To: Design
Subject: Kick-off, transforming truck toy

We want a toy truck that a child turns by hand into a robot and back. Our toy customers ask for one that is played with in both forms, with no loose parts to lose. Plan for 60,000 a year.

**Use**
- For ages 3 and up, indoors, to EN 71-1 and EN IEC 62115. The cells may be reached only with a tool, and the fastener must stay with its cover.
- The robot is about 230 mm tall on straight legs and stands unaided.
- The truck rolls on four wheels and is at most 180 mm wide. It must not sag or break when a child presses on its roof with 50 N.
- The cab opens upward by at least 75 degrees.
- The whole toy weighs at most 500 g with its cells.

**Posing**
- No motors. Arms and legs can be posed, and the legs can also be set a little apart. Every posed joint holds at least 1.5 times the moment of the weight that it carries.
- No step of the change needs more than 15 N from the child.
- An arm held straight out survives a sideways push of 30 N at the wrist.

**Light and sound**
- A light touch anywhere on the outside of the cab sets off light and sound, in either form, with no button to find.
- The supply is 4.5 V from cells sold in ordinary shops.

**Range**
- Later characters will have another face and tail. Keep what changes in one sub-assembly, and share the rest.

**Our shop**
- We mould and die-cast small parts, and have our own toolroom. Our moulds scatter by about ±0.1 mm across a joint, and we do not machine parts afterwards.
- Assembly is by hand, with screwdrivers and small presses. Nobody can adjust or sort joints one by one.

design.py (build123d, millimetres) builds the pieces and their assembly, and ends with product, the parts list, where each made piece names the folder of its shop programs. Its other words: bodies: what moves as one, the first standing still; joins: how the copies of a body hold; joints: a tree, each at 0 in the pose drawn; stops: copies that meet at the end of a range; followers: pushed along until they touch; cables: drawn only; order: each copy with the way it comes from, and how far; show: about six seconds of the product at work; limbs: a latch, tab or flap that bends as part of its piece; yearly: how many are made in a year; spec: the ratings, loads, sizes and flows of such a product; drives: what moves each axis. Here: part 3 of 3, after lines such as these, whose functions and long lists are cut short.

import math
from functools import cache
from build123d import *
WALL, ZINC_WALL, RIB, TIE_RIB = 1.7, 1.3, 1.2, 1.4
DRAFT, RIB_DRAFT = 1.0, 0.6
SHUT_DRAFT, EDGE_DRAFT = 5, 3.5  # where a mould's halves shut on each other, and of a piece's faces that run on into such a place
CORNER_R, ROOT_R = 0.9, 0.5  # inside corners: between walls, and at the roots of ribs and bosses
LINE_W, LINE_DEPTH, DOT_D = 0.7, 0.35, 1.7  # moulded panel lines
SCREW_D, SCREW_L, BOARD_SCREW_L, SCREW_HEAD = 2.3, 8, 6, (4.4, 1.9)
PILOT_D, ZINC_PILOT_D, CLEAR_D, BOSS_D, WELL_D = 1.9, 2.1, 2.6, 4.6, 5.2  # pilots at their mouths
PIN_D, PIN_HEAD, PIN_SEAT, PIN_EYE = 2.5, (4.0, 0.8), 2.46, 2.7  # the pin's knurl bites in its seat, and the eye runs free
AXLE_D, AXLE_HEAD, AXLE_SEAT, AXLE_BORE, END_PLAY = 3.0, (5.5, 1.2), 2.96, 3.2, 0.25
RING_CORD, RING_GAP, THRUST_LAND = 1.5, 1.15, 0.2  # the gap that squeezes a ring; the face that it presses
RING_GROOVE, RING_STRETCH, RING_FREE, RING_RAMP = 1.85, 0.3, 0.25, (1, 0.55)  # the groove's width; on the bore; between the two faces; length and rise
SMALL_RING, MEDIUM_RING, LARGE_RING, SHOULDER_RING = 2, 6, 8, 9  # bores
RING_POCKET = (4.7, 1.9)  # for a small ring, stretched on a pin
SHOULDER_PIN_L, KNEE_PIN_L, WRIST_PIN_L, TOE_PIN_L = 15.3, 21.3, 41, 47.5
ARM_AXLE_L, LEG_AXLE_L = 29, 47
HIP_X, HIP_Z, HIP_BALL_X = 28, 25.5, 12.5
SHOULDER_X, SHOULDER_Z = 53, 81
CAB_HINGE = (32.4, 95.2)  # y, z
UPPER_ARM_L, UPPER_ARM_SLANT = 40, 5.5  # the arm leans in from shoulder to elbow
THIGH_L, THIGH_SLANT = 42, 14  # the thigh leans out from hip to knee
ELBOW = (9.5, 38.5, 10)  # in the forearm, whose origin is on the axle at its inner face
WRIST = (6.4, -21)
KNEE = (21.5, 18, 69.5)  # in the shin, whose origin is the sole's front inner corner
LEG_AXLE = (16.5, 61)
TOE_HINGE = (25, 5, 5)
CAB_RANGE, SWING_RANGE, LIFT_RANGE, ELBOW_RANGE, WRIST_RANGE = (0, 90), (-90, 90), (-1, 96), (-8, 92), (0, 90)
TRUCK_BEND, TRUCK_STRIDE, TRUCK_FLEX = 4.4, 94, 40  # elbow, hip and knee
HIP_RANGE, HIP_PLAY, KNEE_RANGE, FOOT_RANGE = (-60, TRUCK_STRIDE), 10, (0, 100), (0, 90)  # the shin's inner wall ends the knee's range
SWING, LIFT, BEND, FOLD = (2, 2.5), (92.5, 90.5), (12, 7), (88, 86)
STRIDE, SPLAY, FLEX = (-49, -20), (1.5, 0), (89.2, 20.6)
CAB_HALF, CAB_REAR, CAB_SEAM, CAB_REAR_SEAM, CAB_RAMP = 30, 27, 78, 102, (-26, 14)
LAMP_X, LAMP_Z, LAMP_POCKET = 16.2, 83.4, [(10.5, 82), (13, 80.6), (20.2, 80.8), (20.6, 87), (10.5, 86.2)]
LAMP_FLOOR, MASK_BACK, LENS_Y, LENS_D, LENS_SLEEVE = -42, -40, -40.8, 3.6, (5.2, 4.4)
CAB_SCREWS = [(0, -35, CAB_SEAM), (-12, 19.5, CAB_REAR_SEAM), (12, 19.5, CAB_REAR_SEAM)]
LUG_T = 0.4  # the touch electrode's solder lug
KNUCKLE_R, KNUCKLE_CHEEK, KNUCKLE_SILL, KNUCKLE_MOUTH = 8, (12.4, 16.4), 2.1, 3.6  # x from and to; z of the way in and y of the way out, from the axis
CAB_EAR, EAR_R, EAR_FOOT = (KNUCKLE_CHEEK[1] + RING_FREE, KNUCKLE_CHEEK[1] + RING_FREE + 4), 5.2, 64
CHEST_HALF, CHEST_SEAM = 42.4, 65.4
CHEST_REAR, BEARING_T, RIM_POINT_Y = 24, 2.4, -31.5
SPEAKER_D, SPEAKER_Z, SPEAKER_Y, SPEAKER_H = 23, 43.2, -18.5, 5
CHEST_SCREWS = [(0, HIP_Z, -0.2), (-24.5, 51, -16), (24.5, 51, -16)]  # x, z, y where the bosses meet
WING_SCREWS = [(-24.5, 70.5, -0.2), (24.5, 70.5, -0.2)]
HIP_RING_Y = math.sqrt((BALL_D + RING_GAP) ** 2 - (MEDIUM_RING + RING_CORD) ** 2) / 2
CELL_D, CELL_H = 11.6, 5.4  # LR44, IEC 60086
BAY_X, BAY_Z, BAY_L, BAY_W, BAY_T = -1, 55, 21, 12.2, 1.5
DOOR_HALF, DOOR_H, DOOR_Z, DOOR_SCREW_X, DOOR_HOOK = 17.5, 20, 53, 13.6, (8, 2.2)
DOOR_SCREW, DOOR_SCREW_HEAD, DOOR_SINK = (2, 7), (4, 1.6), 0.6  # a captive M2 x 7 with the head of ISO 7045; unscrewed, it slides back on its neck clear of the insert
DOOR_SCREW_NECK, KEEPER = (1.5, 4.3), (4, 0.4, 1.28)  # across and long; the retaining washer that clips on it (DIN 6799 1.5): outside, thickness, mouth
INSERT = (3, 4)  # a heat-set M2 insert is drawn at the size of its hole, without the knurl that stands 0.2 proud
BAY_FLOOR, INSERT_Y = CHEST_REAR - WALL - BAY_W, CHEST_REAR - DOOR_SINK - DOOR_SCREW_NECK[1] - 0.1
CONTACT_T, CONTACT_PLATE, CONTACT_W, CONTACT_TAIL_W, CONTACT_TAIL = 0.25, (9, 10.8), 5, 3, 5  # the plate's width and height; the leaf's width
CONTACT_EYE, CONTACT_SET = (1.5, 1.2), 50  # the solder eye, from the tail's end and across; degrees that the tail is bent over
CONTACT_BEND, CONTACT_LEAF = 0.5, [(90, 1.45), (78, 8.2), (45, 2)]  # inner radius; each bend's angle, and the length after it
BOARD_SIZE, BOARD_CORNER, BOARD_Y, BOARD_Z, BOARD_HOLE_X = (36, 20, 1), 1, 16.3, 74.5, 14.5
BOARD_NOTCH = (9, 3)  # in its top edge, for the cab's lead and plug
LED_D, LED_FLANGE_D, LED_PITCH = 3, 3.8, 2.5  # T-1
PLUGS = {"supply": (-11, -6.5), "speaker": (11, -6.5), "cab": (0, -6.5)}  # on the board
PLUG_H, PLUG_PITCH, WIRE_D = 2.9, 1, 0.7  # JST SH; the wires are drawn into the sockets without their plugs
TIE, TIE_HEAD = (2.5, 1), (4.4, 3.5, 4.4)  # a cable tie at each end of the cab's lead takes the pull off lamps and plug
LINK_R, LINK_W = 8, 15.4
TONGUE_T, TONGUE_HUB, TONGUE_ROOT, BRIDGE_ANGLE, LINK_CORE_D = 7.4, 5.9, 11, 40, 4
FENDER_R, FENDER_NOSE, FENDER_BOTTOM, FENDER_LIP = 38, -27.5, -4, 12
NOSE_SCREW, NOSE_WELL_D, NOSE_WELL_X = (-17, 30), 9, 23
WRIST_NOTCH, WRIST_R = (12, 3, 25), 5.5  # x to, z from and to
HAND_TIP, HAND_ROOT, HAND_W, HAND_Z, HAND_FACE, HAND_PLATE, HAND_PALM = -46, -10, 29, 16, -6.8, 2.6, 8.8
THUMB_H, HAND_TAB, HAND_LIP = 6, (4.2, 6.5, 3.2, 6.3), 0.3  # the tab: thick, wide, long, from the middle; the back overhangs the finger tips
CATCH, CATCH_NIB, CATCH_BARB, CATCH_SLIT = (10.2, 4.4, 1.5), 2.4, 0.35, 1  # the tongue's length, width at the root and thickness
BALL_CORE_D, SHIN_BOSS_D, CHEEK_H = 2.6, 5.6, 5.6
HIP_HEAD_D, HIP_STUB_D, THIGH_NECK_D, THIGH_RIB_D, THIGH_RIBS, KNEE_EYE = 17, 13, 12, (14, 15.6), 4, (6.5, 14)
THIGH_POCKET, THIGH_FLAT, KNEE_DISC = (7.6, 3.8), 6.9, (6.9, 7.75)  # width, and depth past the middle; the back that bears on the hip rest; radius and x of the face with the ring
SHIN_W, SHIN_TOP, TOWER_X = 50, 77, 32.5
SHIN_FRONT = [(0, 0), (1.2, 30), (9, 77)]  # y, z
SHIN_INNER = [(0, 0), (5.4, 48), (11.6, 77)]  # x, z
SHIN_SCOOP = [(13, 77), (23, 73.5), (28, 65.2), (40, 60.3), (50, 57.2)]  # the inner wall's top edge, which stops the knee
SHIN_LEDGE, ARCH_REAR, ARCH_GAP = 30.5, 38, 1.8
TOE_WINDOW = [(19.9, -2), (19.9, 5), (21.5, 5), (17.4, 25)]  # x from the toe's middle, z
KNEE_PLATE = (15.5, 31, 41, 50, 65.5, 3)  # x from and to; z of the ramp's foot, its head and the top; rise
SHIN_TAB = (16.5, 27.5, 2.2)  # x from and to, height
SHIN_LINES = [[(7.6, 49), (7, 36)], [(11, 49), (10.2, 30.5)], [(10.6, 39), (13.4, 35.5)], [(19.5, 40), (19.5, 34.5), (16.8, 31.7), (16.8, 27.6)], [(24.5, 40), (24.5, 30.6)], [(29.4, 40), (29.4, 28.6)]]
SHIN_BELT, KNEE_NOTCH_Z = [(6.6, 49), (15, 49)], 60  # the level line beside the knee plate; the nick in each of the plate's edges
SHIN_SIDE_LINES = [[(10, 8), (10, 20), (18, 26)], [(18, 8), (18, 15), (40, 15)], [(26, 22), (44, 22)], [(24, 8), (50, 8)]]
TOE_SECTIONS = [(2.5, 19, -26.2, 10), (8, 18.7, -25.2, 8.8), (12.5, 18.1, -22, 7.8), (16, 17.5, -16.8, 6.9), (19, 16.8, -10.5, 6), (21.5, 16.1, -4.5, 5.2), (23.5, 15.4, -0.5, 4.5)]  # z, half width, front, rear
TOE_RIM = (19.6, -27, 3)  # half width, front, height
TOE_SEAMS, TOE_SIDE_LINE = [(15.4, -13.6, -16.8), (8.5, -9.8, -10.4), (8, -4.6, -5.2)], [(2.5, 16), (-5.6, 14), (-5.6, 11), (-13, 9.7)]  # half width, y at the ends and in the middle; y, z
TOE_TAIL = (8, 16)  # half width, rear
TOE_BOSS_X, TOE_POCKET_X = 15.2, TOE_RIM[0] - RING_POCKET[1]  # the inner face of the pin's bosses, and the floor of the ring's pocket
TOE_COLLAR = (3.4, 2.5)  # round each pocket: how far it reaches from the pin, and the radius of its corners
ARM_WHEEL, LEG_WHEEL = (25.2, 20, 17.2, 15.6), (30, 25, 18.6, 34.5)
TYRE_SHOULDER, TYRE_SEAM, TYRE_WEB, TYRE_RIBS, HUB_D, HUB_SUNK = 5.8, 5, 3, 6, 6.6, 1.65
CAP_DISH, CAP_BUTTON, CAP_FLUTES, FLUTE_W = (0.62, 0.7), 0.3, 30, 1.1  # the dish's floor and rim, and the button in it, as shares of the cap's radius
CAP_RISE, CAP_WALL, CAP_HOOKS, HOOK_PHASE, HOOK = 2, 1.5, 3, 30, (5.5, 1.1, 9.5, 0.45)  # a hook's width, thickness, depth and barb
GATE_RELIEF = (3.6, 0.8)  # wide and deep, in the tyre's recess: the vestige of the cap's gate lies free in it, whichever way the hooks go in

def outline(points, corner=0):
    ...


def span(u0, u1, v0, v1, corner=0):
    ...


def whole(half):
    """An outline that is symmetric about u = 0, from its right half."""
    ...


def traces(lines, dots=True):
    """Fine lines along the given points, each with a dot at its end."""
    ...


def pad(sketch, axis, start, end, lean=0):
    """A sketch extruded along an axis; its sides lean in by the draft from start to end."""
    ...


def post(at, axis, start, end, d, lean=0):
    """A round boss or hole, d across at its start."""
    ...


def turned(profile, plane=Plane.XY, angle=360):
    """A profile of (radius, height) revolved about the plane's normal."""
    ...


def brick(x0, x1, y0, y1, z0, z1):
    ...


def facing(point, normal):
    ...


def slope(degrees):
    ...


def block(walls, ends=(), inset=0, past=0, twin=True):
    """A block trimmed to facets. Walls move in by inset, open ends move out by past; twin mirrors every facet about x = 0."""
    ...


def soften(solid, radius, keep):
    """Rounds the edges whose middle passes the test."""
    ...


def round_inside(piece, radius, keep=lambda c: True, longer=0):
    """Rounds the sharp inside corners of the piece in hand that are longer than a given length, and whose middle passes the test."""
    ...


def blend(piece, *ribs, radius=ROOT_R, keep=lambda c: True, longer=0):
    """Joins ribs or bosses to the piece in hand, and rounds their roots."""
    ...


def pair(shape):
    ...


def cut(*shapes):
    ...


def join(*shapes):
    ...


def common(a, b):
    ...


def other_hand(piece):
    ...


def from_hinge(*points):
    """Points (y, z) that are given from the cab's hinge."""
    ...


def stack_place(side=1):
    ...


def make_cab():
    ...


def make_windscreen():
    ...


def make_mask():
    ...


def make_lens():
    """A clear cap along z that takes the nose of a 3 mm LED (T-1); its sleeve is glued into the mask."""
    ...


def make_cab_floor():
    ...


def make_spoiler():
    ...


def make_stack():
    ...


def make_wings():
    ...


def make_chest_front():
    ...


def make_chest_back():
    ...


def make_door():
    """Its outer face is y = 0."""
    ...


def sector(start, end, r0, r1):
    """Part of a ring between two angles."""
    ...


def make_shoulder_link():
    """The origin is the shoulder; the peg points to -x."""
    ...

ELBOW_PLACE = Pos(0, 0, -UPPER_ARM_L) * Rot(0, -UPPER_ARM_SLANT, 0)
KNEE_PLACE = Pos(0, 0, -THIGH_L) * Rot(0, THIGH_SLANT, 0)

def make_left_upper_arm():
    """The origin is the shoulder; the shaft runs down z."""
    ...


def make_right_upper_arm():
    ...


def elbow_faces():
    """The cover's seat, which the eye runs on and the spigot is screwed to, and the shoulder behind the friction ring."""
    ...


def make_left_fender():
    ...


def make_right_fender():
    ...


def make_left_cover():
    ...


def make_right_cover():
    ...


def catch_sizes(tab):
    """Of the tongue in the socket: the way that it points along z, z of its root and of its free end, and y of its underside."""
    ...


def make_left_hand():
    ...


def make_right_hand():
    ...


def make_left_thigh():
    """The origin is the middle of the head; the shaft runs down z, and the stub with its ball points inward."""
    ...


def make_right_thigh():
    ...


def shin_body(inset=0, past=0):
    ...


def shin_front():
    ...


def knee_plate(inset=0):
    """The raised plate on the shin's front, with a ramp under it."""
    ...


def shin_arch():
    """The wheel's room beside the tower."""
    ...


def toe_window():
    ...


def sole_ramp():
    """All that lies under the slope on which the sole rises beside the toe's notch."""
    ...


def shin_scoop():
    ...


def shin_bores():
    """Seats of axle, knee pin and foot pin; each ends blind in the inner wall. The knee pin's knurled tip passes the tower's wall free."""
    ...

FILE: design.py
@cache
def make_left_shin():
    x0, x1, _, z1, z2, rise = KNEE_PLATE
    with BuildPart() as shin:
        join(shin_body(), knee_plate())
        cut(shin_body(WALL, 20))
        round_inside(shin, CORNER_R, lambda c: not x0 - 1 < c.X < x1 + 1 or c.Z < SHIN_LEDGE)
        # the top wall with its tab stops the straightened knee
        inner = SHIN_INNER[-1][0] + 1
        join(common(brick(inner, TOWER_X, 0, SHIN_SCOOP[0][0] - 1, SHIN_TOP - WALL, SHIN_TOP + 1), shin_body()))
        join(pad(span(*SHIN_TAB[:2], SHIN_FRONT[-1][0] + 0.6, SHIN_SCOOP[0][0] - 1), "z", SHIN_TOP - 1, SHIN_TOP + SHIN_TAB[2], 8))
        # the tower's outer wall, and the ledge that ties it to the arch
        low = LEG_AXLE[1] - LEG_WHEEL[0] - ARCH_GAP
        blend(shin, common(pad(span(TOWER_X - 2.6, TOWER_X + 0.7, low - 1.2, 100), "y", 0, 62, RIB_DRAFT), shin_body()), keep=lambda c: c.X < TOWER_X - WALL, longer=10)
        blend(shin, common(pad(span(TOWER_X - 1.5, SHIN_W + 2, ARCH_REAR - WALL - 0.3, ARCH_REAR + 1), "y", 30, 62, RIB_DRAFT), shin_body()), radius=CORNER_R, keep=lambda c: c.Z < ARCH_REAR, longer=10)
        cut(knee_plate(WALL))
        # cheeks inside the inner wall take the tips of the pins, and a pad in the tower the knee's friction ring
        for (y, z), face, half in ((KNEE[1:], KNEE[0] - KNEE_EYE[1] / 2 - THRUST_LAND - 0.08, CHEEK_H / 2), (LEG_AXLE, 11.8, CHEEK_H / 2 + 0.1), (TOE_HINGE[1:], TOE_HINGE[0] - TOE_RIM[0] - 0.3, 3.6)):
            join(common(pad(span(-2, face, z - half, z + half), "y", y + 3.5, -2, -RIB_DRAFT), shin_body(WALL / 2)))
        x, y, z = KNEE
        face, half, (long, lead) = x + KNEE_DISC[1] + RING_FREE, LARGE_RING / 2 + RING_CORD, RING_RAMP
        ramps = [facing((face, y + half, z), (-2 * long, lead, 0)), facing((face, y, z + half), (-long, 0.02, lead))]
        knee_pad = block([facing((face, y, z), (-1, slope(RIB_DRAFT), 0)), *ramps, facing((face, y, z - half), (0, slope(RIB_DRAFT), -1)), facing((TOWER_X - 1, 0, 0), (1, 0, 0))], twin=False)
        join(common(knee_pad, shin_body(WALL / 2)))
        join(common(sole_ramp() & brick(TOE_HINGE[0] + TOE_WINDOW[0][0], SHIN_W, 0, 20, 0, 5), shin_body(WALL / 2)))
        cut(shin_arch(), shin_scoop(), *toe_window())
        join(post(LEG_AXLE, "x", TOWER_X - 1, LEG_WHEEL[3] + HUB_SUNK - END_PLAY, SHIN_BOSS_D))
        cut(*shin_bores())
        # circuit lines and panels
        cut(pad(traces(SHIN_LINES) + traces([SHIN_BELT], False), "y", -3, 8) - shin_body(LINE_DEPTH) - knee_plate())
        frame = [(x0 + 3, z1), (x0 + 4, z2 - 4), (x1 - 4, z2 - 4), (x1 - 3, z1)]
        nicks = [[(x - 1.6, KNEE_NOTCH_Z), (x + 1.6, KNEE_NOTCH_Z)] for x in (x0, x1)]
        cut(common(pad(traces([frame, *nicks], False), "y", -3, 8), knee_plate()) - block([shin_front().offset(rise - LINE_DEPTH)], twin=False))
        cut(pad(traces(SHIN_SIDE_LINES, False), "x", -5, 55) - shin_body(LINE_DEPTH))
    return shin.part


def make_right_shin():
    return other_hand(make_left_shin())


def toe_outline(half, front, rear):
    waist = min(front + 0.95 * half, rear - 1.5)
    with BuildSketch() as sketch:
        with BuildLine():
            bow = front - waist
            Bezier(*whole([(half, waist), (half, waist + 0.8 * bow), (0.7 * half, waist + 1.2 * bow)]))
            Polyline((-half, waist), (-half, rear), (half, rear), (half, waist))
        make_face()
    return sketch.sketch


@cache
def toe_dome(inset=0):
    rows = [(z - inset * k / (len(TOE_SECTIONS) - 1), half - inset, front + inset * (0.75 if k == 0 else 1 + k / 10), rear - inset * 0.8) for k, (z, half, front, rear) in enumerate(TOE_SECTIONS)]
    with BuildPart() as dome:
        loft([(Plane.XY.offset(z - 0.6 * inset * (k == 0)) * toe_outline(*size)).face() for k, (z, *size) in enumerate(rows)])
    return dome.part


def toe_pocket():
    return post(TOE_HINGE[1:], "x", TOE_POCKET_X, 60, RING_POCKET[0])


@cache
def make_toe():
    """The origin is on the sole, in the middle of the shin's front edge."""
    half, front, high = TOE_RIM
    _, y, z = TOE_HINGE
    with BuildPart() as toe:
        join(pad(toe_outline(half, front, 2 * y), "z", 0, high), toe_dome())
        cut(pad(outline([(y + 1.2, -0.01), (2 * y + 0.01, 2), (2 * y + 3, 2), (2 * y + 3, -0.01)]), "x", -30, 30))
        cut(toe_dome(WALL), Solid.extrude(toe_dome(WALL).faces().sort_by(Axis.Z)[0], (0, 0, -high)))
        # the toe cap's seam and two laces across the instep, and a panel line on each side
        with BuildSketch() as seams:
            for reach, ends, middle in TOE_SEAMS:
                SlotArc(Edge.make_three_point_arc((-reach, ends), (0, middle), (reach, ends)), LINE_W)
        cut(pad(seams.sketch, "z", 10, 30) - toe_dome(LINE_DEPTH))
        cut(*pair(pad(traces([TOE_SIDE_LINE], False), "x", 12, 25) - toe_dome(LINE_DEPTH)))
        # the tail bears on the shin's sole when the robot stands
        join(brick(-TOE_TAIL[0], TOE_TAIL[0], 2 * y - 1, TOE_TAIL[1], WALL, WALL + 2.2))
        # bosses for the pin, with a pocket each; the one on the leg's inner side takes the friction ring
        inside = toe_dome(WALL / 2) + pad(toe_outline(half - 1, front + 1, 2 * y - 1), "z", 1.2, high)
        join(*pair(common(pad(span(TOE_BOSS_X, half, y - 3.6, y + 3.2), "z", 1.2, 24, -RIB_DRAFT), inside)))
        # a collar carries each pocket out to the rim's width, so that the shin's cheek shuts the ring in
        reach, corner = TOE_COLLAR
        collar = pad(span(TOE_POCKET_X, half, y - reach, y + reach), "z", high, z + reach, RIB_DRAFT)
        join(*pair(soften(collar, corner, lambda c: c.Z > z + reach - 0.1 and abs(c.Y - y) > 1)))
        cut(post((y, z), "x", -30, 30, PIN_EYE), *pair(toe_pocket()))
    return toe.part


# ================================================================ wheels and pins

def tyre_room(wheel):
    """The open inner side of a tyre."""
    r, wide, cap, _ = wheel
    with BuildPart() as room:
        with BuildSketch(Plane.XZ) as section:
            Polygon((0, -1), (r - WALL + 0.05, -1), (r - WALL - 0.4, wide - WALL), (cap + 1.7, wide - WALL), (cap + 1.7, wide - TYRE_WEB - WALL), (0, wide - TYRE_WEB - WALL), align=None)
            fillet(section.vertices().group_by(Axis.Y)[-1].sort_by(Axis.X)[-1], TYRE_SHOULDER - WALL)
        revolve(axis=Axis.Z)
    return room.part


def hook_slots(wheel):
    _, wide, cap, _ = wheel
    with BuildSketch() as slots:
        for k in range(CAP_HOOKS):
            half = math.degrees((HOOK[0] / 2 + 0.4) / cap)
            add(sector(360 * k / CAP_HOOKS + HOOK_PHASE - half, 360 * k / CAP_HOOKS + HOOK_PHASE + half, cap - 2.4, cap + 0.1))
    return pad(slots.sketch, "z", wide - TYRE_WEB - WALL - 0.2, wide - TYRE_WEB + 0.1)


@cache
def tyre(wheel):
    """The axle runs along z from the tyre's inner edge."""
    r, wide, cap, _ = wheel
    web = wide - TYRE_WEB
    with BuildPart() as part:
        with BuildSketch(Plane.XZ) as section:
            Polygon((0, 0), (r - 0.3, 0), (r, TYRE_SEAM), (r - 0.4, wide), (cap + 0.2, wide), (cap + 0.1, web), (0, web), align=None)
            fillet(section.vertices().group_by(Axis.Y)[-1].sort_by(Axis.X)[-1], TYRE_SHOULDER)
        revolve(axis=Axis.Z)
        cut(tyre_room(wheel))
        # the ring that the cap's hooks catch under, the hub and its ribs
        catch = wide - HOOK[2]
        join(turned([(cap + 0.2, catch), (cap + 1.5, catch), (cap + 1.7, web - 0.5), (cap + 0.1, web - 0.5), (cap + 0.1, web - WALL)]))
        join(post((0, 0), "z", HUB_SUNK, web - 0.5, HUB_D - 0.4, -RIB_DRAFT))
        rib = common(pad(span(2, r + 2, -0.5, 0.5), "z", TYRE_SEAM, wide, -RIB_DRAFT), tyre_room(wheel))
        join(*(rib.rotate(Axis.Z, 360 * k / TYRE_RIBS) for k in range(TYRE_RIBS)))
        cut(post((0, 0), "z", web + 0.1, 0, AXLE_BORE, -RIB_DRAFT), hook_slots(wheel))
        broad, deep = GATE_RELIEF
        relief = pad(span(cap - 1, cap + deep, -broad / 2, broad / 2, 0.5), "z", web, wide + 1, -DRAFT)
        cut(*(relief.rotate(Axis.Z, 360 * k / CAP_HOOKS) for k in range(CAP_HOOKS)))
    return part.part


def hook_sides(wheel, low):
    """The wedge between the sides of a hook on the x axis, down to the given height."""
    _, wide, cap, _ = wheel
    return pad(span(cap - 4, 3 * cap, -HOOK[0] / 2, HOOK[0] / 2), "z", wide - TYRE_WEB + 1, low, EDGE_DRAFT)


@cache
def hub_cap(wheel):
    """A fluted rim round a shallow dish with a button, drawn in its tyre's frame."""
    _, wide, cap, _ = wheel
    top, base = wide + CAP_RISE, wide - TYRE_WEB
    _, thick, depth, barb = HOOK
    with BuildPart() as part:
        button, floor, rim = (share * cap for share in (CAP_BUTTON, *CAP_DISH))
        with BuildSketch(Plane.XZ) as section:
            with BuildLine():
                Polyline((cap - CAP_WALL, base), (cap, base), (cap - 0.1, top - 0.9))
                TangentArc((cap - 0.1, top - 0.9), (cap - 1, top), tangent=(0, 1))
                Polyline((cap - 1, top), (rim, top), (floor, top - 0.9), (button + 0.3, top - 0.5), (button, top), (0, top), (0, top - 0.3 - CAP_WALL))
                TangentArc((0, top - 0.3 - CAP_WALL), (floor, top - 0.9 - CAP_WALL), tangent=(1, 0))
                Polyline((floor, top - 0.9 - CAP_WALL), (rim + 0.4, top - CAP_WALL), (cap - CAP_WALL - 0.1, top - CAP_WALL), (cap - CAP_WALL, base))
            make_face()
            fillet(section.vertices().sort_by_distance((cap - CAP_WALL, top - CAP_WALL))[0], CORNER_R)
        revolve(axis=Axis.Z)
        with BuildSketch(Plane.XY.offset(top)):
            with PolarLocations((rim + cap - 1) / 2, CAP_FLUTES):
                Rectangle(cap - rim - 2, FLUTE_W)
        extrude(amount=-LINE_DEPTH, mode=Mode.SUBTRACT)
        catch = wide - depth - 0.1
        section = turned([(cap - 0.3, base + 0.5), (cap, base), (cap + 0.08, catch), (cap + 0.2 + barb, catch), (cap + 0.2 + barb, catch - 0.4), (cap - 0.3, catch - 2.2), (cap - thick + 0.1, catch - 2.2), (cap - thick - 0.1, base + 0.5)])
        hook = common(section.rotate(Axis.Z, 180), hook_sides(wheel, catch - 3))
        join(*(hook.rotate(Axis.Z, 360 * k / CAP_HOOKS + HOOK_PHASE) for k in range(CAP_HOOKS)))
    return part.part


def make_arm_tyre():
    return tyre(ARM_WHEEL)


def make_leg_tyre():
    return tyre(LEG_WHEEL)


def make_arm_cap():
    return hub_cap(ARM_WHEEL)


def make_leg_cap():
    return hub_cap(LEG_WHEEL)


def pin_profile(d, length, head):
    r, (across_head, high) = d / 2, head
    return [(0, -length), (r - 0.35, -length), (r, -length + 0.6), (r, 0), (across_head / 2, 0), (across_head / 2, high - 0.3), (across_head / 2 - 0.3, high), (0, high)]


def pin(d, length, head):
    """A headed pin; the origin is under the head, and the shank points to -z."""
    with BuildPart() as part:
        with BuildSketch(Plane.XZ):
            Polygon(*pin_profile(d, length, head), align=None)
        revolve(axis=Axis.Z)
    return part.part


def make_shoulder_pin():
    return pin(PIN_D, SHOULDER_PIN_L, PIN_HEAD)


def make_knee_pin():
    return pin(PIN_D, KNEE_PIN_L, PIN_HEAD)


def make_wrist_pin():
    return pin(PIN_D, WRIST_PIN_L, PIN_HEAD)


def make_toe_pin():
    return pin(PIN_D, TOE_PIN_L, PIN_HEAD)


def make_arm_axle():
    return pin(AXLE_D, ARM_AXLE_L, AXLE_HEAD)


def make_leg_axle():
    return pin(AXLE_D, LEG_AXLE_L, AXLE_HEAD)


# ================================================================ supply, board and bought parts

def tail_point(angle, before_end=0):
    """A point on the middle line of the contact's tail, which bends over just under the bay's floor."""
    r, turn = CONTACT_BEND + CONTACT_T / 2, math.radians(angle)
    setback = r * math.tan(turn / 2)
    straight = CONTACT_TAIL - BAY_T - r * turn - before_end
    return Vector(-BAY_T - setback, CONTACT_T / 2) + Vector(-setback - straight, 0).rotate(Axis.Z, angle)


def leaf_points():
    """The corners of the contact's middle line, from the top of its plate to the leaf's tip."""
    points, heading = [Vector(CONTACT_PLATE[1] + 0.9, CONTACT_T / 2)], 0
    for angle, long in CONTACT_LEAF:
        heading += angle
        points.append(points[-1] + Vector(long, 0).rotate(Axis.Z, heading))
    return points


@cache
def contact(angle):
    """The plate lies on z = 0 along x; the tail (x < 0) passes through the bay's floor, and the leaf comes back over the plate to the cell."""
    wide, high = CONTACT_PLATE
    r = CONTACT_BEND + CONTACT_T / 2
    tail = [tail_point(angle), Vector(-BAY_T - r * slope(angle / 2), CONTACT_T / 2)] if angle else [tail_point(0)]
    with BuildPart() as strip:
        with BuildSketch(Plane.XZ):
            with BuildLine():
                FilletPolyline(*tail, *leaf_points(), radius=r)
            trace(line_width=CONTACT_T)
        extrude(amount=CONTACT_W / 2, both=True)
        cut(*(brick(-CONTACT_TAIL - 1, 0, s * CONTACT_TAIL_W / 2, s * CONTACT_W, -CONTACT_TAIL, 1) for s in (-1, 1)))
        join(brick(0, high, -wide / 2, wide / 2, 0, CONTACT_T))
        at = tail_point(angle, CONTACT_EYE[0])
        with Locations(Pos(at.X, 0, at.Y) * Rot(0, -angle, 0)):
            Cylinder(CONTACT_EYE[1] / 2, 2 * CONTACT_T, mode=Mode.SUBTRACT)
    return strip.part


def make_contact():
    return contact(CONTACT_SET)


@cache
def make_board():
    w, h, t = BOARD_SIZE
    with BuildPart() as board:
        with BuildSketch():
            RectangleRounded(w, h, BOARD_CORNER)
            with Locations((0, h / 2)):
                RectangleRounded(BOARD_NOTCH[0], 2 * BOARD_NOTCH[1], BOARD_CORNER, mode=Mode.SUBTRACT)
            with Locations((-BOARD_HOLE_X, 0), (BOARD_HOLE_X, 0)):
                Circle(CLEAR_D / 2, mode=Mode.SUBTRACT)
        extrude(amount=t)
    return board.part


@cache
def make_cell():
    with BuildPart() as cell:
        add(turned([(0, 0), (CELL_D / 2 - 0.3, 0), (CELL_D / 2, 0.3), (CELL_D / 2, CELL_H - 0.9), (4.6, CELL_H - 0.5), (4.4, CELL_H), (0, CELL_H)]))
    return cell.part


@cache
def make_speaker():
    with BuildPart() as speaker:
        r = SPEAKER_D / 2
        add(turned([(0, 0.8), (r - 1.2, 0.8), (r - 1.2, 0), (r, 0), (r, 2.6), (6.5, 3.2), (6.5, SPEAKER_H), (0, SPEAKER_H)]))
    return speaker.part


@cache
def make_led():
    with BuildPart() as led:
        Cylinder(LED_D / 2, 5.2, align=(Align.CENTER, Align.CENTER, Align.MIN))
        fillet(led.edges().sort_by(Axis.Z)[-1], 1.4)
        Cylinder(LED_FLANGE_D / 2, 1, align=(Align.CENTER, Align.CENTER, Align.MIN))
        with GridLocations(LED_PITCH, 1, 2, 1):
            Box(0.5, 0.5, 4, align=(Align.CENTER, Align.CENTER, Align.MAX))
    return led.part


@cache
def make_lug():
    with BuildPart() as lug:
        with BuildSketch():
            Circle(2.5)
            with Locations((0, 4)):
                SlotOverall(8, 2.6, rotation=90)
            Circle(CLEAR_D / 2, mode=Mode.SUBTRACT)
            with Locations((0, 6.6)):
                Circle(0.6, mode=Mode.SUBTRACT)
        extrude(amount=LUG_T)
    return lug.part


def screw(d, length, head, point):
    across_head, high = head
    with BuildPart() as part:
        add(turned([(0, -length), (point[0], -length), (d / 2, point[1] - length), (d / 2, 0), (across_head / 2, 0), (across_head / 2, 0.55 * high), (0.32 * across_head, high), (0, high)]))
        cut(brick(-1.1, 1.1, -0.25, 0.25, high - 1, high), brick(-0.25, 0.25, -1.1, 1.1, high - 1, high))
    return part.part


@cache
def make_screw():
    return screw(SCREW_D, SCREW_L, SCREW_HEAD, (0.25, 1.84))


@cache
def make_board_screw():
    return screw(SCREW_D, BOARD_SCREW_L, SCREW_HEAD, (0.25, 1.84))


@cache
def ring(bore):
    with BuildPart() as part:
        Torus((bore + RING_CORD) / 2, RING_CORD / 2)
    return part.part


def make_small_ring():
    return ring(SMALL_RING)


def make_medium_ring():
    return ring(MEDIUM_RING)


def make_large_ring():
    return ring(LARGE_RING)


def make_shoulder_ring():
    return ring(SHOULDER_RING)


@cache
def make_tie():
    """Drawn tight round five wires that lie side by side, with its tail cut off."""
    (wide, thick), bundle = TIE, 4 * PLUG_PITCH + WIRE_D
    with BuildPart() as tie:
        with BuildSketch():
            SlotOverall(bundle + 2 * thick, WIRE_D + 2 * thick)
            SlotOverall(bundle, WIRE_D, mode=Mode.SUBTRACT)
        extrude(amount=wide)
        with Locations((0, -WIRE_D / 2 - thick / 2, wide / 2)):
            Box(*TIE_HEAD, align=(Align.CENTER, Align.MAX, Align.CENTER))
    return tie.part


@cache
def make_door_screw():
    d, long = DOOR_SCREW_NECK
    with BuildPart() as part:
        add(screw(*DOOR_SCREW, DOOR_SCREW_HEAD, (0.75, 0.24)))
        cut(turned([(d / 2, 0), (DOOR_SCREW[0], 0), (DOOR_SCREW[0], -long), (d / 2, -long)]))
    return part.part


@cache
def make_keeper():
    outside, thick, mouth = KEEPER
    with BuildPart() as washer:
        with BuildSketch():
            Circle(outside / 2)
            Circle(DOOR_SCREW_NECK[0] / 2, mode=Mode.SUBTRACT)
            Rectangle(outside, mouth, align=(Align.MIN, Align.CENTER), mode=Mode.SUBTRACT)
        extrude(amount=thick)
    return washer.part


@cache
def make_insert():
    with BuildPart() as insert:
        Cylinder(INSERT[0] / 2, INSERT[1], align=(Align.CENTER, Align.CENTER, Align.MAX))
        Hole(DOOR_SCREW[0] / 2)
    return insert.part



def mirrored(place):
    """The same place on the -x side, for a piece that is itself mirrored."""
    plane = Plane(place)
    flip = lambda v: Vector(-v.X, v.Y, v.Z)
    return Plane(flip(plane.origin), x_dir=-flip(plane.x_dir), z_dir=flip(plane.z_dir)).location


def leg_at(stride, splay, flex):
    """Thigh and shin in the body's frame, as on the +x side."""
    hip = Pos(HIP_BALL_X, 0, HIP_Z) * Rot(0, -splay, 0) * Rot(stride, 0, 0)
    thigh = hip * Pos(HIP_X - HIP_BALL_X, 0, 0) * Rot(0, -THIGH_SLANT, 0)
    return thigh, thigh * KNEE_PLACE * Rot(flex, 0, 0) * Pos(*(-v for v in KNEE))


def leg_places(k):
    return leg_at(STRIDE[k], SPLAY[k], FLEX[k])


def arm_places(k):
    """Link, upper arm, forearm and hand in the body's frame, as on the +x side."""
    link = Pos(SHOULDER_X, 0, SHOULDER_Z) * Rot(SWING[k], 0, 0)
    upper = link * Rot(0, UPPER_ARM_SLANT - LIFT[k], 0)
    fore = upper * ELBOW_PLACE * Rot(BEND[k], 0, 0) * Pos(*(-v for v in ELBOW))
    return link, upper, fore, fore * Pos(*WRIST, 0) * Rot(0, 0, FOLD[k])


STAND = -leg_places(1)[1].position.Z
BODY = Pos(0, 0, STAND)
TURN_Y, OUT = Rot(0, 180, 0), Rot(0, 90, 0)
SIDES = (lambda place: BODY * place, lambda place: BODY * mirrored(place))
LINK, UPPER, FORE, HAND = ([side(arm_places(k)[i]) for k, side in enumerate(SIDES)] for i in range(4))
THIGH, SHIN = ([side(leg_places(k)[i]) for k, side in enumerate(SIDES)] for i in range(2))


def on(limb, k, x, y, z, turn=OUT):
    """A place on a limb's side k, given as on the +x side; z points outward unless turned otherwise."""
    local = Pos(x, y, z) * turn
    return limb[k] * (mirrored(local) if k else local)


BOTH = (0, 1)
FORWARD, BACKWARD, FLAT = Rot(90, 0, 0), Rot(-90, 0, 0), Rot(0, 0, 0)
LED_Y = LENS_Y + LENS_SLEEVE[1] + 1
CELL_Y = BAY_FLOOR + CELL_D / 2 + 0.3
CAB_TIE, CHEST_TIE = (18.5, 97.3), (10.5, 76)  # y, z
BOARD = BODY * Pos(0, BOARD_Y, BOARD_Z) * FORWARD

if __name__ == "__main__":
    assembly = Compound(children=[
        BODY * make_chest_back(),  # Chest back-1
        BODY * make_chest_front(),  # Chest front-1
        BODY * make_wings(),  # Wings-1
        BODY * Pos(0, CHEST_REAR, DOOR_Z) * make_door(),  # Battery door-1
        BODY * make_cab(),  # Cab-1
        BODY * make_cab_floor(),  # Cab floor-1
        BODY * make_windscreen(),  # Windscreen-1
        BODY * make_mask(),  # Headlamp mask-1
        BODY * make_spoiler(),  # Spoiler-1
        *[BODY * stack_place(side) * make_stack() for side in (1, -1)],  # Exhaust stack
        *[BODY * Pos(side * LAMP_X, LENS_Y, LAMP_Z) * FORWARD * make_lens() for side in (1, -1)],  # Lens
        *[BODY * Pos(side * LAMP_X, LED_Y, LAMP_Z) * FORWARD * make_led() for side in (1, -1)],  # LED
        BODY * Pos(*CAB_SCREWS[0]) * make_lug(),  # Touch lug-1
        BODY * Pos(0, *CAB_TIE) * BACKWARD * make_tie(),  # Cable tie-1
        BODY * Pos(0, *CHEST_TIE) * make_tie(),  # Cable tie-2
        BODY * Pos(0, SPEAKER_Y, SPEAKER_Z) * BACKWARD * make_speaker(),  # Speaker-1
        BOARD * make_board(),  # Board-1
        *[BOARD * Pos(side * BOARD_HOLE_X, 0, BOARD_SIZE[2]) * make_board_screw() for side in (1, -1)],  # Board screw
        *[BODY * Pos(BAY_X + (1.5 - k) * CELL_H, CELL_Y, BAY_Z) * Rot(0, -90, 0) * make_cell() for k in range(3)],  # Cell
        *[BODY * Plane((BAY_X + side * BAY_L / 2, BAY_FLOOR, BAY_Z), x_dir=(0, 1, 0), z_dir=(-side, 0, 0)).location * make_contact() for side in (1, -1)],  # Cell contact
        BODY * Pos(DOOR_SCREW_X, INSERT_Y, DOOR_Z) * BACKWARD * make_insert(),  # Door insert-1
        BODY * Pos(DOOR_SCREW_X, CHEST_REAR - WALL - 0.05, DOOR_Z) * FORWARD * make_keeper(),  # Keeper washer-1
        BODY * Pos(DOOR_SCREW_X, CHEST_REAR - DOOR_SINK, DOOR_Z) * BACKWARD * make_door_screw(),  # Door screw-1
        *[BODY * Pos(x, y + WALL + 0.3, z) * BACKWARD * make_screw() for x, z, y in CHEST_SCREWS + WING_SCREWS],  # Screw
        *[BODY * Pos(x, y, z - WALL) * TURN_Y * make_screw() for x, y, z in CAB_SCREWS],  # Screw
        *[on(FORE, k, NOSE_WELL_X, *NOSE_SCREW) * make_screw() for k in BOTH],  # Screw
        *[on(FORE, k, SCREW_HEAD[1] + 0.1, *ELBOW[1:], Rot(0, -90, 0)) * make_screw() for k in BOTH],  # Screw
        *[LINK[k] * (TURN_Y if k else FLAT) * make_shoulder_link() for k in BOTH],  # Shoulder link
        UPPER[0] * make_left_upper_arm(),  # Left upper arm-1
        UPPER[1] * make_right_upper_arm(),  # Right upper arm-1
        FORE[0] * make_left_fender(),  # Left fender-1
        FORE[1] * make_right_fender(),  # Right fender-1
        FORE[0] * make_left_cover(),  # Left fender cover-1
        FORE[1] * make_right_cover(),  # Right fender cover-1
        HAND[0] * make_left_hand(),  # Left hand-1
        HAND[1] * make_right_hand(),  # Right hand-1
        THIGH[0] * make_left_thigh(),  # Left thigh-1
        THIGH[1] * make_right_thigh(),  # Right thigh-1
        SHIN[0] * make_left_shin(),  # Left shin-1
        SHIN[1] * make_right_shin(),  # Right shin-1
        *[on(SHIN, k, *TOE_HINGE, Rot(-RIB_DRAFT, 0, 0)) * Pos(0, -TOE_HINGE[1], -TOE_HINGE[2]) * make_toe() for k in BOTH],  # Foot
        *[on(FORE, k, ARM_WHEEL[3], 0, 0) * make_arm_tyre() for k in BOTH],  # Arm tyre
        *[on(FORE, k, ARM_WHEEL[3], 0, 0) * make_arm_cap() for k in BOTH],  # Arm hub cap
        *[on(SHIN, k, LEG_WHEEL[3], *LEG_AXLE) * make_leg_tyre() for k in BOTH],  # Leg tyre
        *[on(SHIN, k, LEG_WHEEL[3], *LEG_AXLE) * make_leg_cap() for k in BOTH],  # Leg hub cap
        *[on(FORE, k, ARM_WHEEL[3] + ARM_WHEEL[1] - TYRE_WEB + END_PLAY, 0, 0) * make_arm_axle() for k in BOTH],  # Arm axle
        *[on(SHIN, k, LEG_WHEEL[3] + LEG_WHEEL[1] - TYRE_WEB + END_PLAY, *LEG_AXLE) * make_leg_axle() for k in BOTH],  # Leg axle
        *[on(LINK, k, 0, LINK_W / 2, 0, BACKWARD) * make_shoulder_pin() for k in BOTH],  # Shoulder pin
        *[on(FORE, k, *WRIST, FENDER_R, FLAT) * make_wrist_pin() for k in BOTH],  # Hinge pin
        BODY * Pos(CAB_EAR[1], *CAB_HINGE) * OUT * make_wrist_pin(),  # Hinge pin
        *[on(SHIN, k, TOWER_X, *KNEE[1:]) * make_knee_pin() for k in BOTH],  # Knee pin
        *[on(SHIN, k, SHIN_W, *TOE_HINGE[1:]) * make_toe_pin() for k in BOTH],  # Foot pin
        *[on(FORE, k, *WRIST, WRIST_NOTCH[1] + END_PLAY + RING_POCKET[1] / 2, FLAT) * make_small_ring() for k in BOTH],  # Small friction ring
        *[on(SHIN, k, TOE_HINGE[0] - TOE_POCKET_X - RING_POCKET[1] / 2, *TOE_HINGE[1:]) * make_small_ring() for k in BOTH],  # Small friction ring
        *[on(LINK, k, 0, TONGUE_T / 2 + THRUST_LAND + RING_FREE - RING_GAP / 2, 0, BACKWARD) * make_medium_ring() for k in BOTH],  # Medium friction ring
        *[on(FORE, k, elbow_faces()[1] - RING_GAP / 2, *ELBOW[1:]) * make_medium_ring() for k in BOTH],  # Medium friction ring
        *[BODY * Pos(side * HIP_BALL_X, way * HIP_RING_Y, HIP_Z) * FORWARD * make_medium_ring() for way in (1, -1) for side in (1, -1)],  # Medium friction ring
        *[BODY * Pos(side * (CAB_EAR[0] - RING_GAP / 2), *CAB_HINGE) * OUT * make_medium_ring() for side in (1, -1)],  # Medium friction ring
        *[on(LINK, k, CHEST_HALF - BEARING_T - RING_GAP / 2 - SHOULDER_X, 0, 0) * make_shoulder_ring() for k in BOTH],  # Shoulder friction ring
        *[on(SHIN, k, KNEE[0] + KNEE_DISC[1] + RING_FREE - RING_GAP / 2, *KNEE[1:]) * make_large_ring() for k in BOTH],  # Large friction ring
    ])


# ================================================================ the product

BLUE, GREY, BLACK, YELLOW = "#14b4e6", "#69717c", "#1c1c20", "#f5dc28"
NAMES = ("left", "right")
TRUCK = {"shoulder swing": (0, SWING), "shoulder lift": (0, LIFT), "elbow": (TRUCK_BEND, BEND), "wrist": (0, FOLD), "hip.turn": (TRUCK_STRIDE, STRIDE), "hip.lean": (0, SPLAY), "knee": (TRUCK_FLEX, FLEX), "foot": (FOOT_RANGE[1], (0, 0))}


def made(name, material, finish, **more):
    return {name: {"folder": name.lower().replace(" ", "_"), "material": material, "finish": finish, **more}}


def bought(name, article, finish, material, grams):
    return {name: {"bought": article, "finish": finish, "material": material, "grams": grams}}


def point(place, x, y, z, k=0):
    """A point of a limb on side k, given as on the +x side."""
    return [round(v, 3) for v in (place * Pos(-x if k else x, y, z)).position]


def heading(place, x, y, z, k=0):
    return [round(v, 5) for v in (place * Pos(-x if k else x, y, z)).position - place.position]


def hinge(name, fixed, moves, place, k, at, axis, limits=None, drawn=0, **more):
    """Both sides turn the same way for the same number."""
    x, y, z = axis
    joint = {"name": name, "type": "hinge", "on": fixed, "moves": moves, "at": point(place, *at, k), "axis": heading(place, x, -y if k else y, -z if k else z), **more}
    return joint | ({"range": [round(v - drawn, 1) for v in limits]} if limits else {})


def fold(*names, to=1, sides=BOTH):
    """Moves the named joints so far on their way to the truck."""
    return {f"{NAMES[k]} {name}": round(to * (TRUCK[name][0] - TRUCK[name][1][k]), 1) for name in names for k in sides}


def put(*copies, way=None, travel=30, **more):
    return {"put": list(copies), **({"from": way, "travel": travel} if way else {}), **more}


def wire(colour, *points):
    return {"d": WIRE_D, "finish": f"{colour} plastic", "through": [[body, point(BODY, *at), list(way)] for body, at, way in points]}


pieces = {}
for name in ("Chest back", "Chest front", "Wings", "Battery door", "Left fender", "Right fender", "Left fender cover", "Right fender cover", "Left shin", "Right shin", "Foot"):
    pieces |= made(name, "ABS", f"{BLUE} plastic")
for name in ("Left upper arm", "Right upper arm", "Left hand", "Right hand"):
    pieces |= made(name, "ABS", f"{GREY} plastic")
for name in ("Shoulder link", "Left thigh", "Right thigh"):
    pieces |= made(name, "acetal (POM)", f"{GREY} plastic")
# The cab's plastic pieces, with the exhaust stacks, have a conductive primer under their paint, which makes them part of the touch electrode.
for name, colour in (("Cab floor", BLUE), ("Spoiler", BLUE), ("Windscreen", BLACK), ("Headlamp mask", BLACK)):
    pieces |= made(name, "ABS", f"{colour} paint")
for limb in ("Arm", "Leg"):
    pieces |= made(f"{limb} tyre", "PP", f"{BLACK} plastic") | made(f"{limb} hub cap", "ABS", f"{YELLOW} plastic")
for name in ("Arm axle", "Leg axle", "Shoulder pin", "Hinge pin", "Knee pin", "Foot pin"):
    pieces |= made(name, "cold-heading steel C10C", "nickel")
pieces |= made("Cab", "zinc", f"{BLUE} paint") | made("Exhaust stack", "ABS", f"{GREY} paint", set=True) | made("Lens", "PC", "clear")
pieces |= made("Cell contact", "phosphor bronze", "nickel", flexible=True, set=True) | made("Board", "FR4", "green plastic")
pieces |= {name: {"bought": f"TAPPING {SCREW_D}x{long}"} for name, long in (("Screw", SCREW_L), ("Board screw", BOARD_SCREW_L))}
pieces |= {f"{size} friction ring": {"bought": f"ORING {bore}x{RING_CORD}"} for size, bore in (("Small", SMALL_RING), ("Medium", MEDIUM_RING), ("Large", LARGE_RING), ("Shoulder", SHOULDER_RING))}
pieces |= {"Keeper washer": {"bought": f"DIN6799 {DOOR_SCREW_NECK[0]}"}, "Door insert": {"bought": "INSERT M2x4"}, "LED": {"bought": "LED 3"}}
pieces |= bought("Door screw", "captive pan head screw M2 x 7, necked to 1.5", "zinc steel", "steel", 0.2)
pieces["Door screw"]["threads"] = [{"male": True, "d": DOOR_SCREW[0], "pitch": 0.4, "from": [0, 0, -DOOR_SCREW_NECK[1]], "to": [0, 0, -DOOR_SCREW[1]]}]
pieces |= bought("Cable tie", "cable tie 2.5 x 100", "white plastic", "PA6", 0.1)
pieces |= bought("Cell", "alkaline button cell LR44 1.5 V", "nickel", "steel", 2)
pieces |= bought("Speaker", "mylar speaker 23 mm 32 ohm 0.25 W", "black plastic", "ABS", 3.5)
pieces |= bought("Touch lug", "solder lug M2.5", "tin", "brass C260", 0.1)

FRONT, BACK, UP, DOWN, LEFT, RIGHT = (0, -1, 0), (0, 1, 0), (0, 0, 1), (0, 0, -1), (1, 0, 0), (-1, 0, 0)
CAB_SCREW_COPIES = [f"Screw-{n}" for n in (6, 7, 8)]
BACK_HIP_RINGS, FRONT_HIP_RINGS, CAB_RINGS = ([f"Medium friction ring-{n + k}" for k in BOTH] for n in (5, 7, 9))
bodies = {"chest": ["Chest back-1"],
          "cab": ["Cab-1", "Cab floor-1", "Windscreen-1", "Headlamp mask-1", "Spoiler-1", "Exhaust stack-1", "Exhaust stack-2", "Lens-1", "Lens-2", "LED-1", "LED-2", "Touch lug-1", "Cable tie-1",
                  *CAB_SCREW_COPIES, *CAB_RINGS]}
joins = [["Hinge pin-3", "Chest back-1", "press"], ["Speaker-1", "Chest front-1", "glue"],
         ["Door insert-1", "Chest back-1", "press"]]
joints = [hinge("cab tilt", "chest", "cab", BODY, 0, (0, *CAB_HINGE), RIGHT, CAB_RANGE, holds_by=[CAB_RINGS[0], "Chest back-1"])]
stops = [{"joint": "cab tilt", "at": CAB_RANGE[0], "between": ["Cab floor-1", "Wings-1"]}, {"joint": "cab tilt", "at": CAB_RANGE[1], "between": ["Spoiler-1", "Chest back-1"]}]
limb_groups, limbs, followers = [], [], []
for k, side in enumerate(NAMES):
    n, hand_of = k + 1, side.title()
    link, shoulder_pin, upper, wrist_pin = f"Shoulder link-{n}", f"Shoulder pin-{n}", f"{hand_of} upper arm-1", f"Hinge pin-{n}"
    fender, cover, palm, shin = f"{hand_of} fender-1", f"{hand_of} fender cover-1", f"{hand_of} hand-1", f"{hand_of} shin-1"
    thigh, foot, knee_pin, foot_pin, nose_screw, elbow_screw = f"{hand_of} thigh-1", f"Foot-{n}", f"Knee pin-{n}", f"Foot pin-{n}", f"Screw-{8 + n}", f"Screw-{10 + n}"
    (wrist_ring, foot_ring), (lift_ring, elbow_ring) = ([f"{size} friction ring-{n + row}" for row in (0, 2)] for size in ("Small", "Medium"))
    swing_ring, knee_ring = f"Shoulder friction ring-{n}", f"Large friction ring-{n}"
    arm_tyre, arm_cap, arm_axle, leg_tyre, leg_cap, leg_axle = (f"{limb} {part}-{n}" for limb in ("Arm", "Leg") for part in ("tyre", "hub cap", "axle"))
    bodies |= {f"{side} shoulder": [link, shoulder_pin, swing_ring], f"{side} upper arm": [upper, lift_ring], f"{side} forearm": [fender, cover, wrist_pin, arm_axle, nose_screw, elbow_screw, elbow_ring],
               f"{side} hand": [palm, wrist_ring], f"{side} arm wheel": [arm_tyre, arm_cap],
               f"{side} thigh": [thigh, knee_ring], f"{side} shin": [shin, knee_pin, foot_pin, leg_axle], f"{side} foot": [foot, foot_ring], f"{side} leg wheel": [leg_tyre, leg_cap]}
    joins += [[a, b, "press"] for a, b in ((shoulder_pin, link), (wrist_pin, fender), (arm_axle, fender), (knee_pin, shin), (foot_pin, shin), (leg_axle, shin))]
    joins += [[arm_cap, arm_tyre, "snap"], [leg_cap, leg_tyre, "snap"], [f"Exhaust stack-{n}", "Cab-1", "stake"], [f"Lens-{n}", "Headlamp mask-1", "glue"], [f"LED-{n}", f"Lens-{n}", "glue"]]
    joins += [[f"Cell contact-{n}", "Chest back-1", "stake"]]
    limb_joints = [
        (hinge(f"{side} shoulder swing", "chest", f"{side} shoulder", LINK[k], k, (0, 0, 0), LEFT, SWING_RANGE, SWING[k], holds_by=[swing_ring, "Chest back-1"], after={f"{side} elbow": 40}), [link, "Wings-1"], [link, "Wings-1"]),
        (hinge(f"{side} shoulder lift", f"{side} shoulder", f"{side} upper arm", LINK[k], k, (0, 0, 0), FRONT, LIFT_RANGE, LIFT[k], holds_by=[lift_ring, link], after=fold("hip.turn", "hip.lean", "knee", sides=[k])), [upper, link], [upper, link]),
        (hinge(f"{side} elbow", f"{side} upper arm", f"{side} forearm", FORE[k], k, ELBOW, LEFT, ELBOW_RANGE, BEND[k], holds_by=[elbow_ring, upper]), [fender, upper], [fender, upper]),
        (hinge(f"{side} wrist", f"{side} forearm", f"{side} hand", FORE[k], k, (*WRIST, HAND_Z), UP, WRIST_RANGE, FOLD[k], holds_by=[wrist_ring, wrist_pin]), [palm, cover], [palm, fender]),
        (hinge(f"{side} arm wheel", f"{side} forearm", f"{side} arm wheel", FORE[k], k, (ARM_WHEEL[3], 0, 0), LEFT),),
        ({"name": f"{side} hip", "type": "ball", "on": "chest", "moves": f"{side} thigh", "at": point(BODY, HIP_BALL_X, 0, HIP_Z, k), "axis": heading(THIGH[k] * Rot(0, -THIGH_SLANT if k else THIGH_SLANT, 0), *LEFT),
          "range": {"tilt": [-HIP_PLAY, HIP_PLAY], "lean": [-HIP_PLAY - SPLAY[k], HIP_PLAY - SPLAY[k]], "turn": [v - STRIDE[k] for v in HIP_RANGE]}, "holds_by": [BACK_HIP_RINGS[k], thigh], "after": fold("hip.lean", "knee", sides=[k]), "lifted": True},),
        (hinge(f"{side} knee", f"{side} thigh", f"{side} shin", SHIN[k], k, KNEE, LEFT, KNEE_RANGE, FLEX[k], holds_by=[knee_ring, shin], lifted=True), [shin, thigh], [shin, thigh]),
        (hinge(f"{side} foot", f"{side} shin", f"{side} foot", SHIN[k], k, TOE_HINGE, LEFT, FOOT_RANGE, holds_by=[foot_ring, foot_pin], lifted=True), [foot, shin], [foot, shin]),
        (hinge(f"{side} leg wheel", f"{side} shin", f"{side} leg wheel", SHIN[k], k, (LEG_WHEEL[3], *LEG_AXLE), LEFT),)]
    for joint, *ends in limb_joints:
        joints.append(joint)
        stops += [{"joint": joint["name"], "at": at, "between": between} for at, between in zip(joint.get("range", ()), ends)]
    stops.append({"joint": f"{side} hip.turn", "at": TRUCK_STRIDE - STRIDE[k], "between": [thigh, "Chest back-1"]})
    way, root, free, under = catch_sizes(-1 if k else 1)
    corners = [point(FLAT, HAND_TIP + x, under + y, z, k) for x, y, z in ((0, -CATCH_SLIT + 0.2, root), (HAND_LIP + CATCH[1] + 0.2, CATCH[2] + 0.2, free + 0.2 * way))]
    limbs.append({"name": f"{side} bumper catch", "of": palm, "box": [list(map(min, *corners)), list(map(max, *corners))],
                  "at": point(HAND[k], HAND_TIP + WALL, under + CATCH[2] / 2, root, k), "axis": heading(HAND[k], -way, 0, 0), "range": [0, 3]})
    followers.append({"joint": f"{side} bumper catch", "between": [palm, f"{NAMES[1 - k].title()} hand-1"], "toward": -1})
    arm_out, arm_in, leg_out = heading(FORE[k], *LEFT, k), heading(FORE[k], *RIGHT, k), heading(SHIN[k], *LEFT, k)
    limb_groups += [
        {"group": f"{side} hand", "steps": [put(palm), put(wrist_ring, way=heading(FORE[k], *DOWN))]},
        {"group": f"{side} thigh", "steps": [put(thigh), put(knee_ring, way=leg_out)]},
        {"group": f"{side} foot", "steps": [put(foot), put(foot_ring, way=heading(SHIN[k], *RIGHT, k))]},
        {"group": f"{side} arm", "steps": [
            put(fender), put(elbow_ring, way=arm_in), put(upper, way=arm_in), put(f"@{side} hand", way=heading(FORE[k], *FRONT)), put(wrist_pin, way=heading(FORE[k], *UP), travel=50),
            put(cover, way=arm_in, travel=40), put(elbow_screw, way=arm_in), put(nose_screw, way=arm_out),
            put(arm_tyre, way=arm_out), put(arm_axle, way=arm_out, travel=40), put(arm_cap, way=arm_out),
            put(lift_ring, way=heading(LINK[k], *BACK)), put(link, way=heading(LINK[k], *RIGHT, k)), put(shoulder_pin, way=heading(LINK[k], *BACK)), put(swing_ring, way=heading(LINK[k], *RIGHT, k))]},
        {"group": f"{side} leg", "steps": [
            put(shin), put(f"@{side} thigh", way=heading(SHIN[k] * Rot(-FLEX[k], 0, 0), *UP), travel=60), put(knee_pin, way=leg_out, travel=50),
            put(f"@{side} foot", way=heading(SHIN[k], *FRONT), travel=40), put(foot_pin, way=leg_out, travel=60),
            put(leg_tyre, way=leg_out), put(leg_axle, way=leg_out, travel=60), put(leg_cap, way=leg_out)]}]

order = [
    {"group": "lamps", "steps": [put("Headlamp mask-1"), put("Lens-1", "Lens-2", way=BACK), put("LED-1", "LED-2", way=BACK)]},
    {"group": "cab", "steps": [
        put("Cab-1"), put("Windscreen-1", path=[[0, 6, 0], [0, 0, -60]]), put("@lamps", path=[[0, 1.5, 0], [0, 0, -40]]), put("Touch lug-1", way=DOWN),
        put("Exhaust stack-1", way=LEFT), put("Exhaust stack-2", way=RIGHT), put("Spoiler-1", way=BACK), put("Cable tie-1", in_place="tied"),
        put("Cab floor-1", way=DOWN, travel=60), put(*CAB_SCREW_COPIES, way=DOWN, travel=50), put(CAB_RINGS[0], way=LEFT), put(CAB_RINGS[1], way=RIGHT)]},
    {"group": "door", "steps": [put("Battery door-1"), put("Door screw-1", way=BACK), put("Keeper washer-1", way=RIGHT)]},
    {"group": "chest front", "steps": [put("Chest front-1"), put("Speaker-1", *FRONT_HIP_RINGS, way=BACK)]},
    *limb_groups,
    put("Chest back-1"), put("Door insert-1", "Cell contact-1", "Cell contact-2", way=BACK), put("Board-1", way=FRONT, travel=40), put("Board screw-1", "Board screw-2", *BACK_HIP_RINGS, way=FRONT, travel=40),
    *(put(f"@{side} arm", way=FRONT, travel=60) for side in NAMES), put("Wings-1", path=[[0, -10, 0], [0, 0, 70]]), put("Screw-4", "Screw-5", way=BACK, travel=40),
    # the cab's plug goes down through the hood and over the board's notch, and into its socket while the chest is still open in front
    put("@cab", way=UP, travel=60), put("Hinge pin-3", way=LEFT, travel=60), put("Cable tie-2", in_place="tied"),
    *(put(f"@{side} leg", way=FRONT, travel=100) for side in NAMES), put("@chest front", way=FRONT, travel=100), put("Screw-1", "Screw-2", "Screw-3", way=BACK, travel=60),
    *(put(f"Cell-{n}", way=BACK) for n in (1, 3, 2)),
    put("@door", turn={"at": point(BODY, -DOOR_HALF, CHEST_REAR, DOOR_Z), "axis": UP, "angle": 20}, path=[[3, 1.1, 0], [0, 20, 0]])]

# Supply: three LR44 in series give 4.5 V behind about 15 ohm, through the diode D2 and the resettable fuse F1. With sound and light they give
# 35 mA on average and 50 at the peak; the rail stays over 3.2 V on fresh cells and 2.7 V on worn ones. The controller U2 runs from 1.8 V and sleeps at 1 uA or less.
# Sensor rail: the touch sensor U1 (from 2 V, 3 uA) has its own filter, R8 and C5.
# Supply plug J1, 2 ways: red from the plus contact, black from the minus contact.
# Speaker plug J2, 3 ways with the middle one empty: two white leads to the 32 ohm speaker, which Q1 pulses through R7 with about 18 mA on average.
# Cab plug J3, 5 ways: a yellow and a black lead to each white headlamp LED, about 7 mA each through Q2, and a green lead from the zinc cab to U1.
PLUG_Y = BOARD_Y - BOARD_SIZE[2] - PLUG_H


def plug(name, pin_at):
    x, up = PLUGS[name]
    return x + pin_at * PLUG_PITCH, PLUG_Y, BOARD_Z + up


def harness(colour, pin_at, *rest):
    """From the cab plug, round a loop that takes up the 12 that the tilting cab gives back, over the board's notch, and through hood and knuckle into the cab."""
    x, y, z = plug("cab", pin_at)
    notch = BOARD_Z + BOARD_SIZE[1] / 2 - BOARD_NOTCH[1] + 1
    chest = [((y, z), FRONT), ((3, z + 2), UP), ((CHEST_TIE[0], CHEST_TIE[1] - 0.5), UP), ((CHEST_TIE[0], CHEST_TIE[1] + TIE[0] + 0.5), UP), ((BOARD_Y, notch), (0, 1, 0.3)),
             *zip(from_hinge((0, -KNUCKLE_R - 1.4)), [BACK])]
    cab = [*zip(from_hinge((KNUCKLE_MOUTH + 1.4, -5.5), (KNUCKLE_MOUTH + 1.2, 0), (-KNUCKLE_R + 2, KNUCKLE_SILL + 1)), (UP, UP, (0, -1, -0.1))),
           ((CAB_TIE[0] + TIE[0] + 0.5, CAB_TIE[1]), FRONT), ((CAB_TIE[0] - 0.5, CAB_TIE[1]), FRONT)]
    return wire(colour, *((body, (x, *at), way) for body, points in (("chest", chest), ("cab", cab)) for at, way in points), *rest)


cables = []
for side, colour in ((1, "red"), (-1, "black")):
    eye_at = tail_point(CONTACT_SET, CONTACT_EYE[0])
    tail = (BAY_X + side * (BAY_L / 2 - eye_at.Y), BAY_FLOOR + eye_at.X, BAY_Z)
    end = plug("supply", side / 2)
    cables.append(wire(colour, ("chest", tail, FRONT), ("chest", ((tail[0] + end[0]) / 2, -2, (BAY_Z + end[2]) / 2), (-0.8 * (side > 0), 0, 1)), ("chest", end, BACK)))
    cables.append(wire("white", ("chest", (6 + side, SPEAKER_Y + 2.9, SPEAKER_Z + 6.5 - side), BACK), ("chest", (10 + side, -6, 59), (0, 0.4, 1)), ("chest", plug("speaker", side), BACK)))
    for leg, lead in ((1, "yellow"), (2, "black")):
        cables.append(harness(lead, side * leg, ("cab", (side * (3 + leg), -10, LAMP_Z + 5), (side * 0.2, -1, -0.3)), ("cab", (side * (LAMP_X + (leg - 1.5) * LED_PITCH), LED_Y + 4, LAMP_Z), FRONT)))
cables.append(harness("green", 0, ("cab", (0, -10, LAMP_Z + 2), (0, -1, -0.5)), ("cab", (0, CAB_SCREWS[0][1] + 8, CAB_SEAM + LUG_T / 2), FRONT)))

STEP = {f"{NAMES[k]} {name}": angles[1 - k] - angles[k] for name, angles in (("hip.turn", STRIDE), ("knee", FLEX)) for k in BOTH}
show = [
    {"light": True, "seconds": 0.4},
    {"move": {"cab tilt": 25, "left elbow": 50, "right elbow": 50, **STEP}, "seconds": 0.9},
    {"move": {"left shoulder swing": -50, "right shoulder swing": 50}, "seconds": 0.7},
    {"move": {"cab tilt": 0, **fold("shoulder swing", "wrist", "hip.lean", "knee")}, "seconds": 0.9},
    {"move": fold("elbow", "hip.turn", "foot"), "seconds": 1},
    {"move": fold("shoulder lift"), "seconds": 1},
    {"move": {f"{side} {limb} wheel": 360 for side in NAMES for limb in ("arm", "leg")}, "seconds": 1.2, "steady": True}]

product = {
    "name": "Transforming truck robot",
    "yearly": 60000,
    "pieces": pieces,
    "bodies": bodies,
    "joins": joins,
    "joints": joints,
    "stops": stops,
    "limbs": limbs,
    "followers": followers,
    "drives": [],  # every axis is moved by hand
    "cables": cables,
    "order": order,
    "show": show,
    "spec": {"size": [None, None, 230], "grams": 400, "volts": 4.5},
}
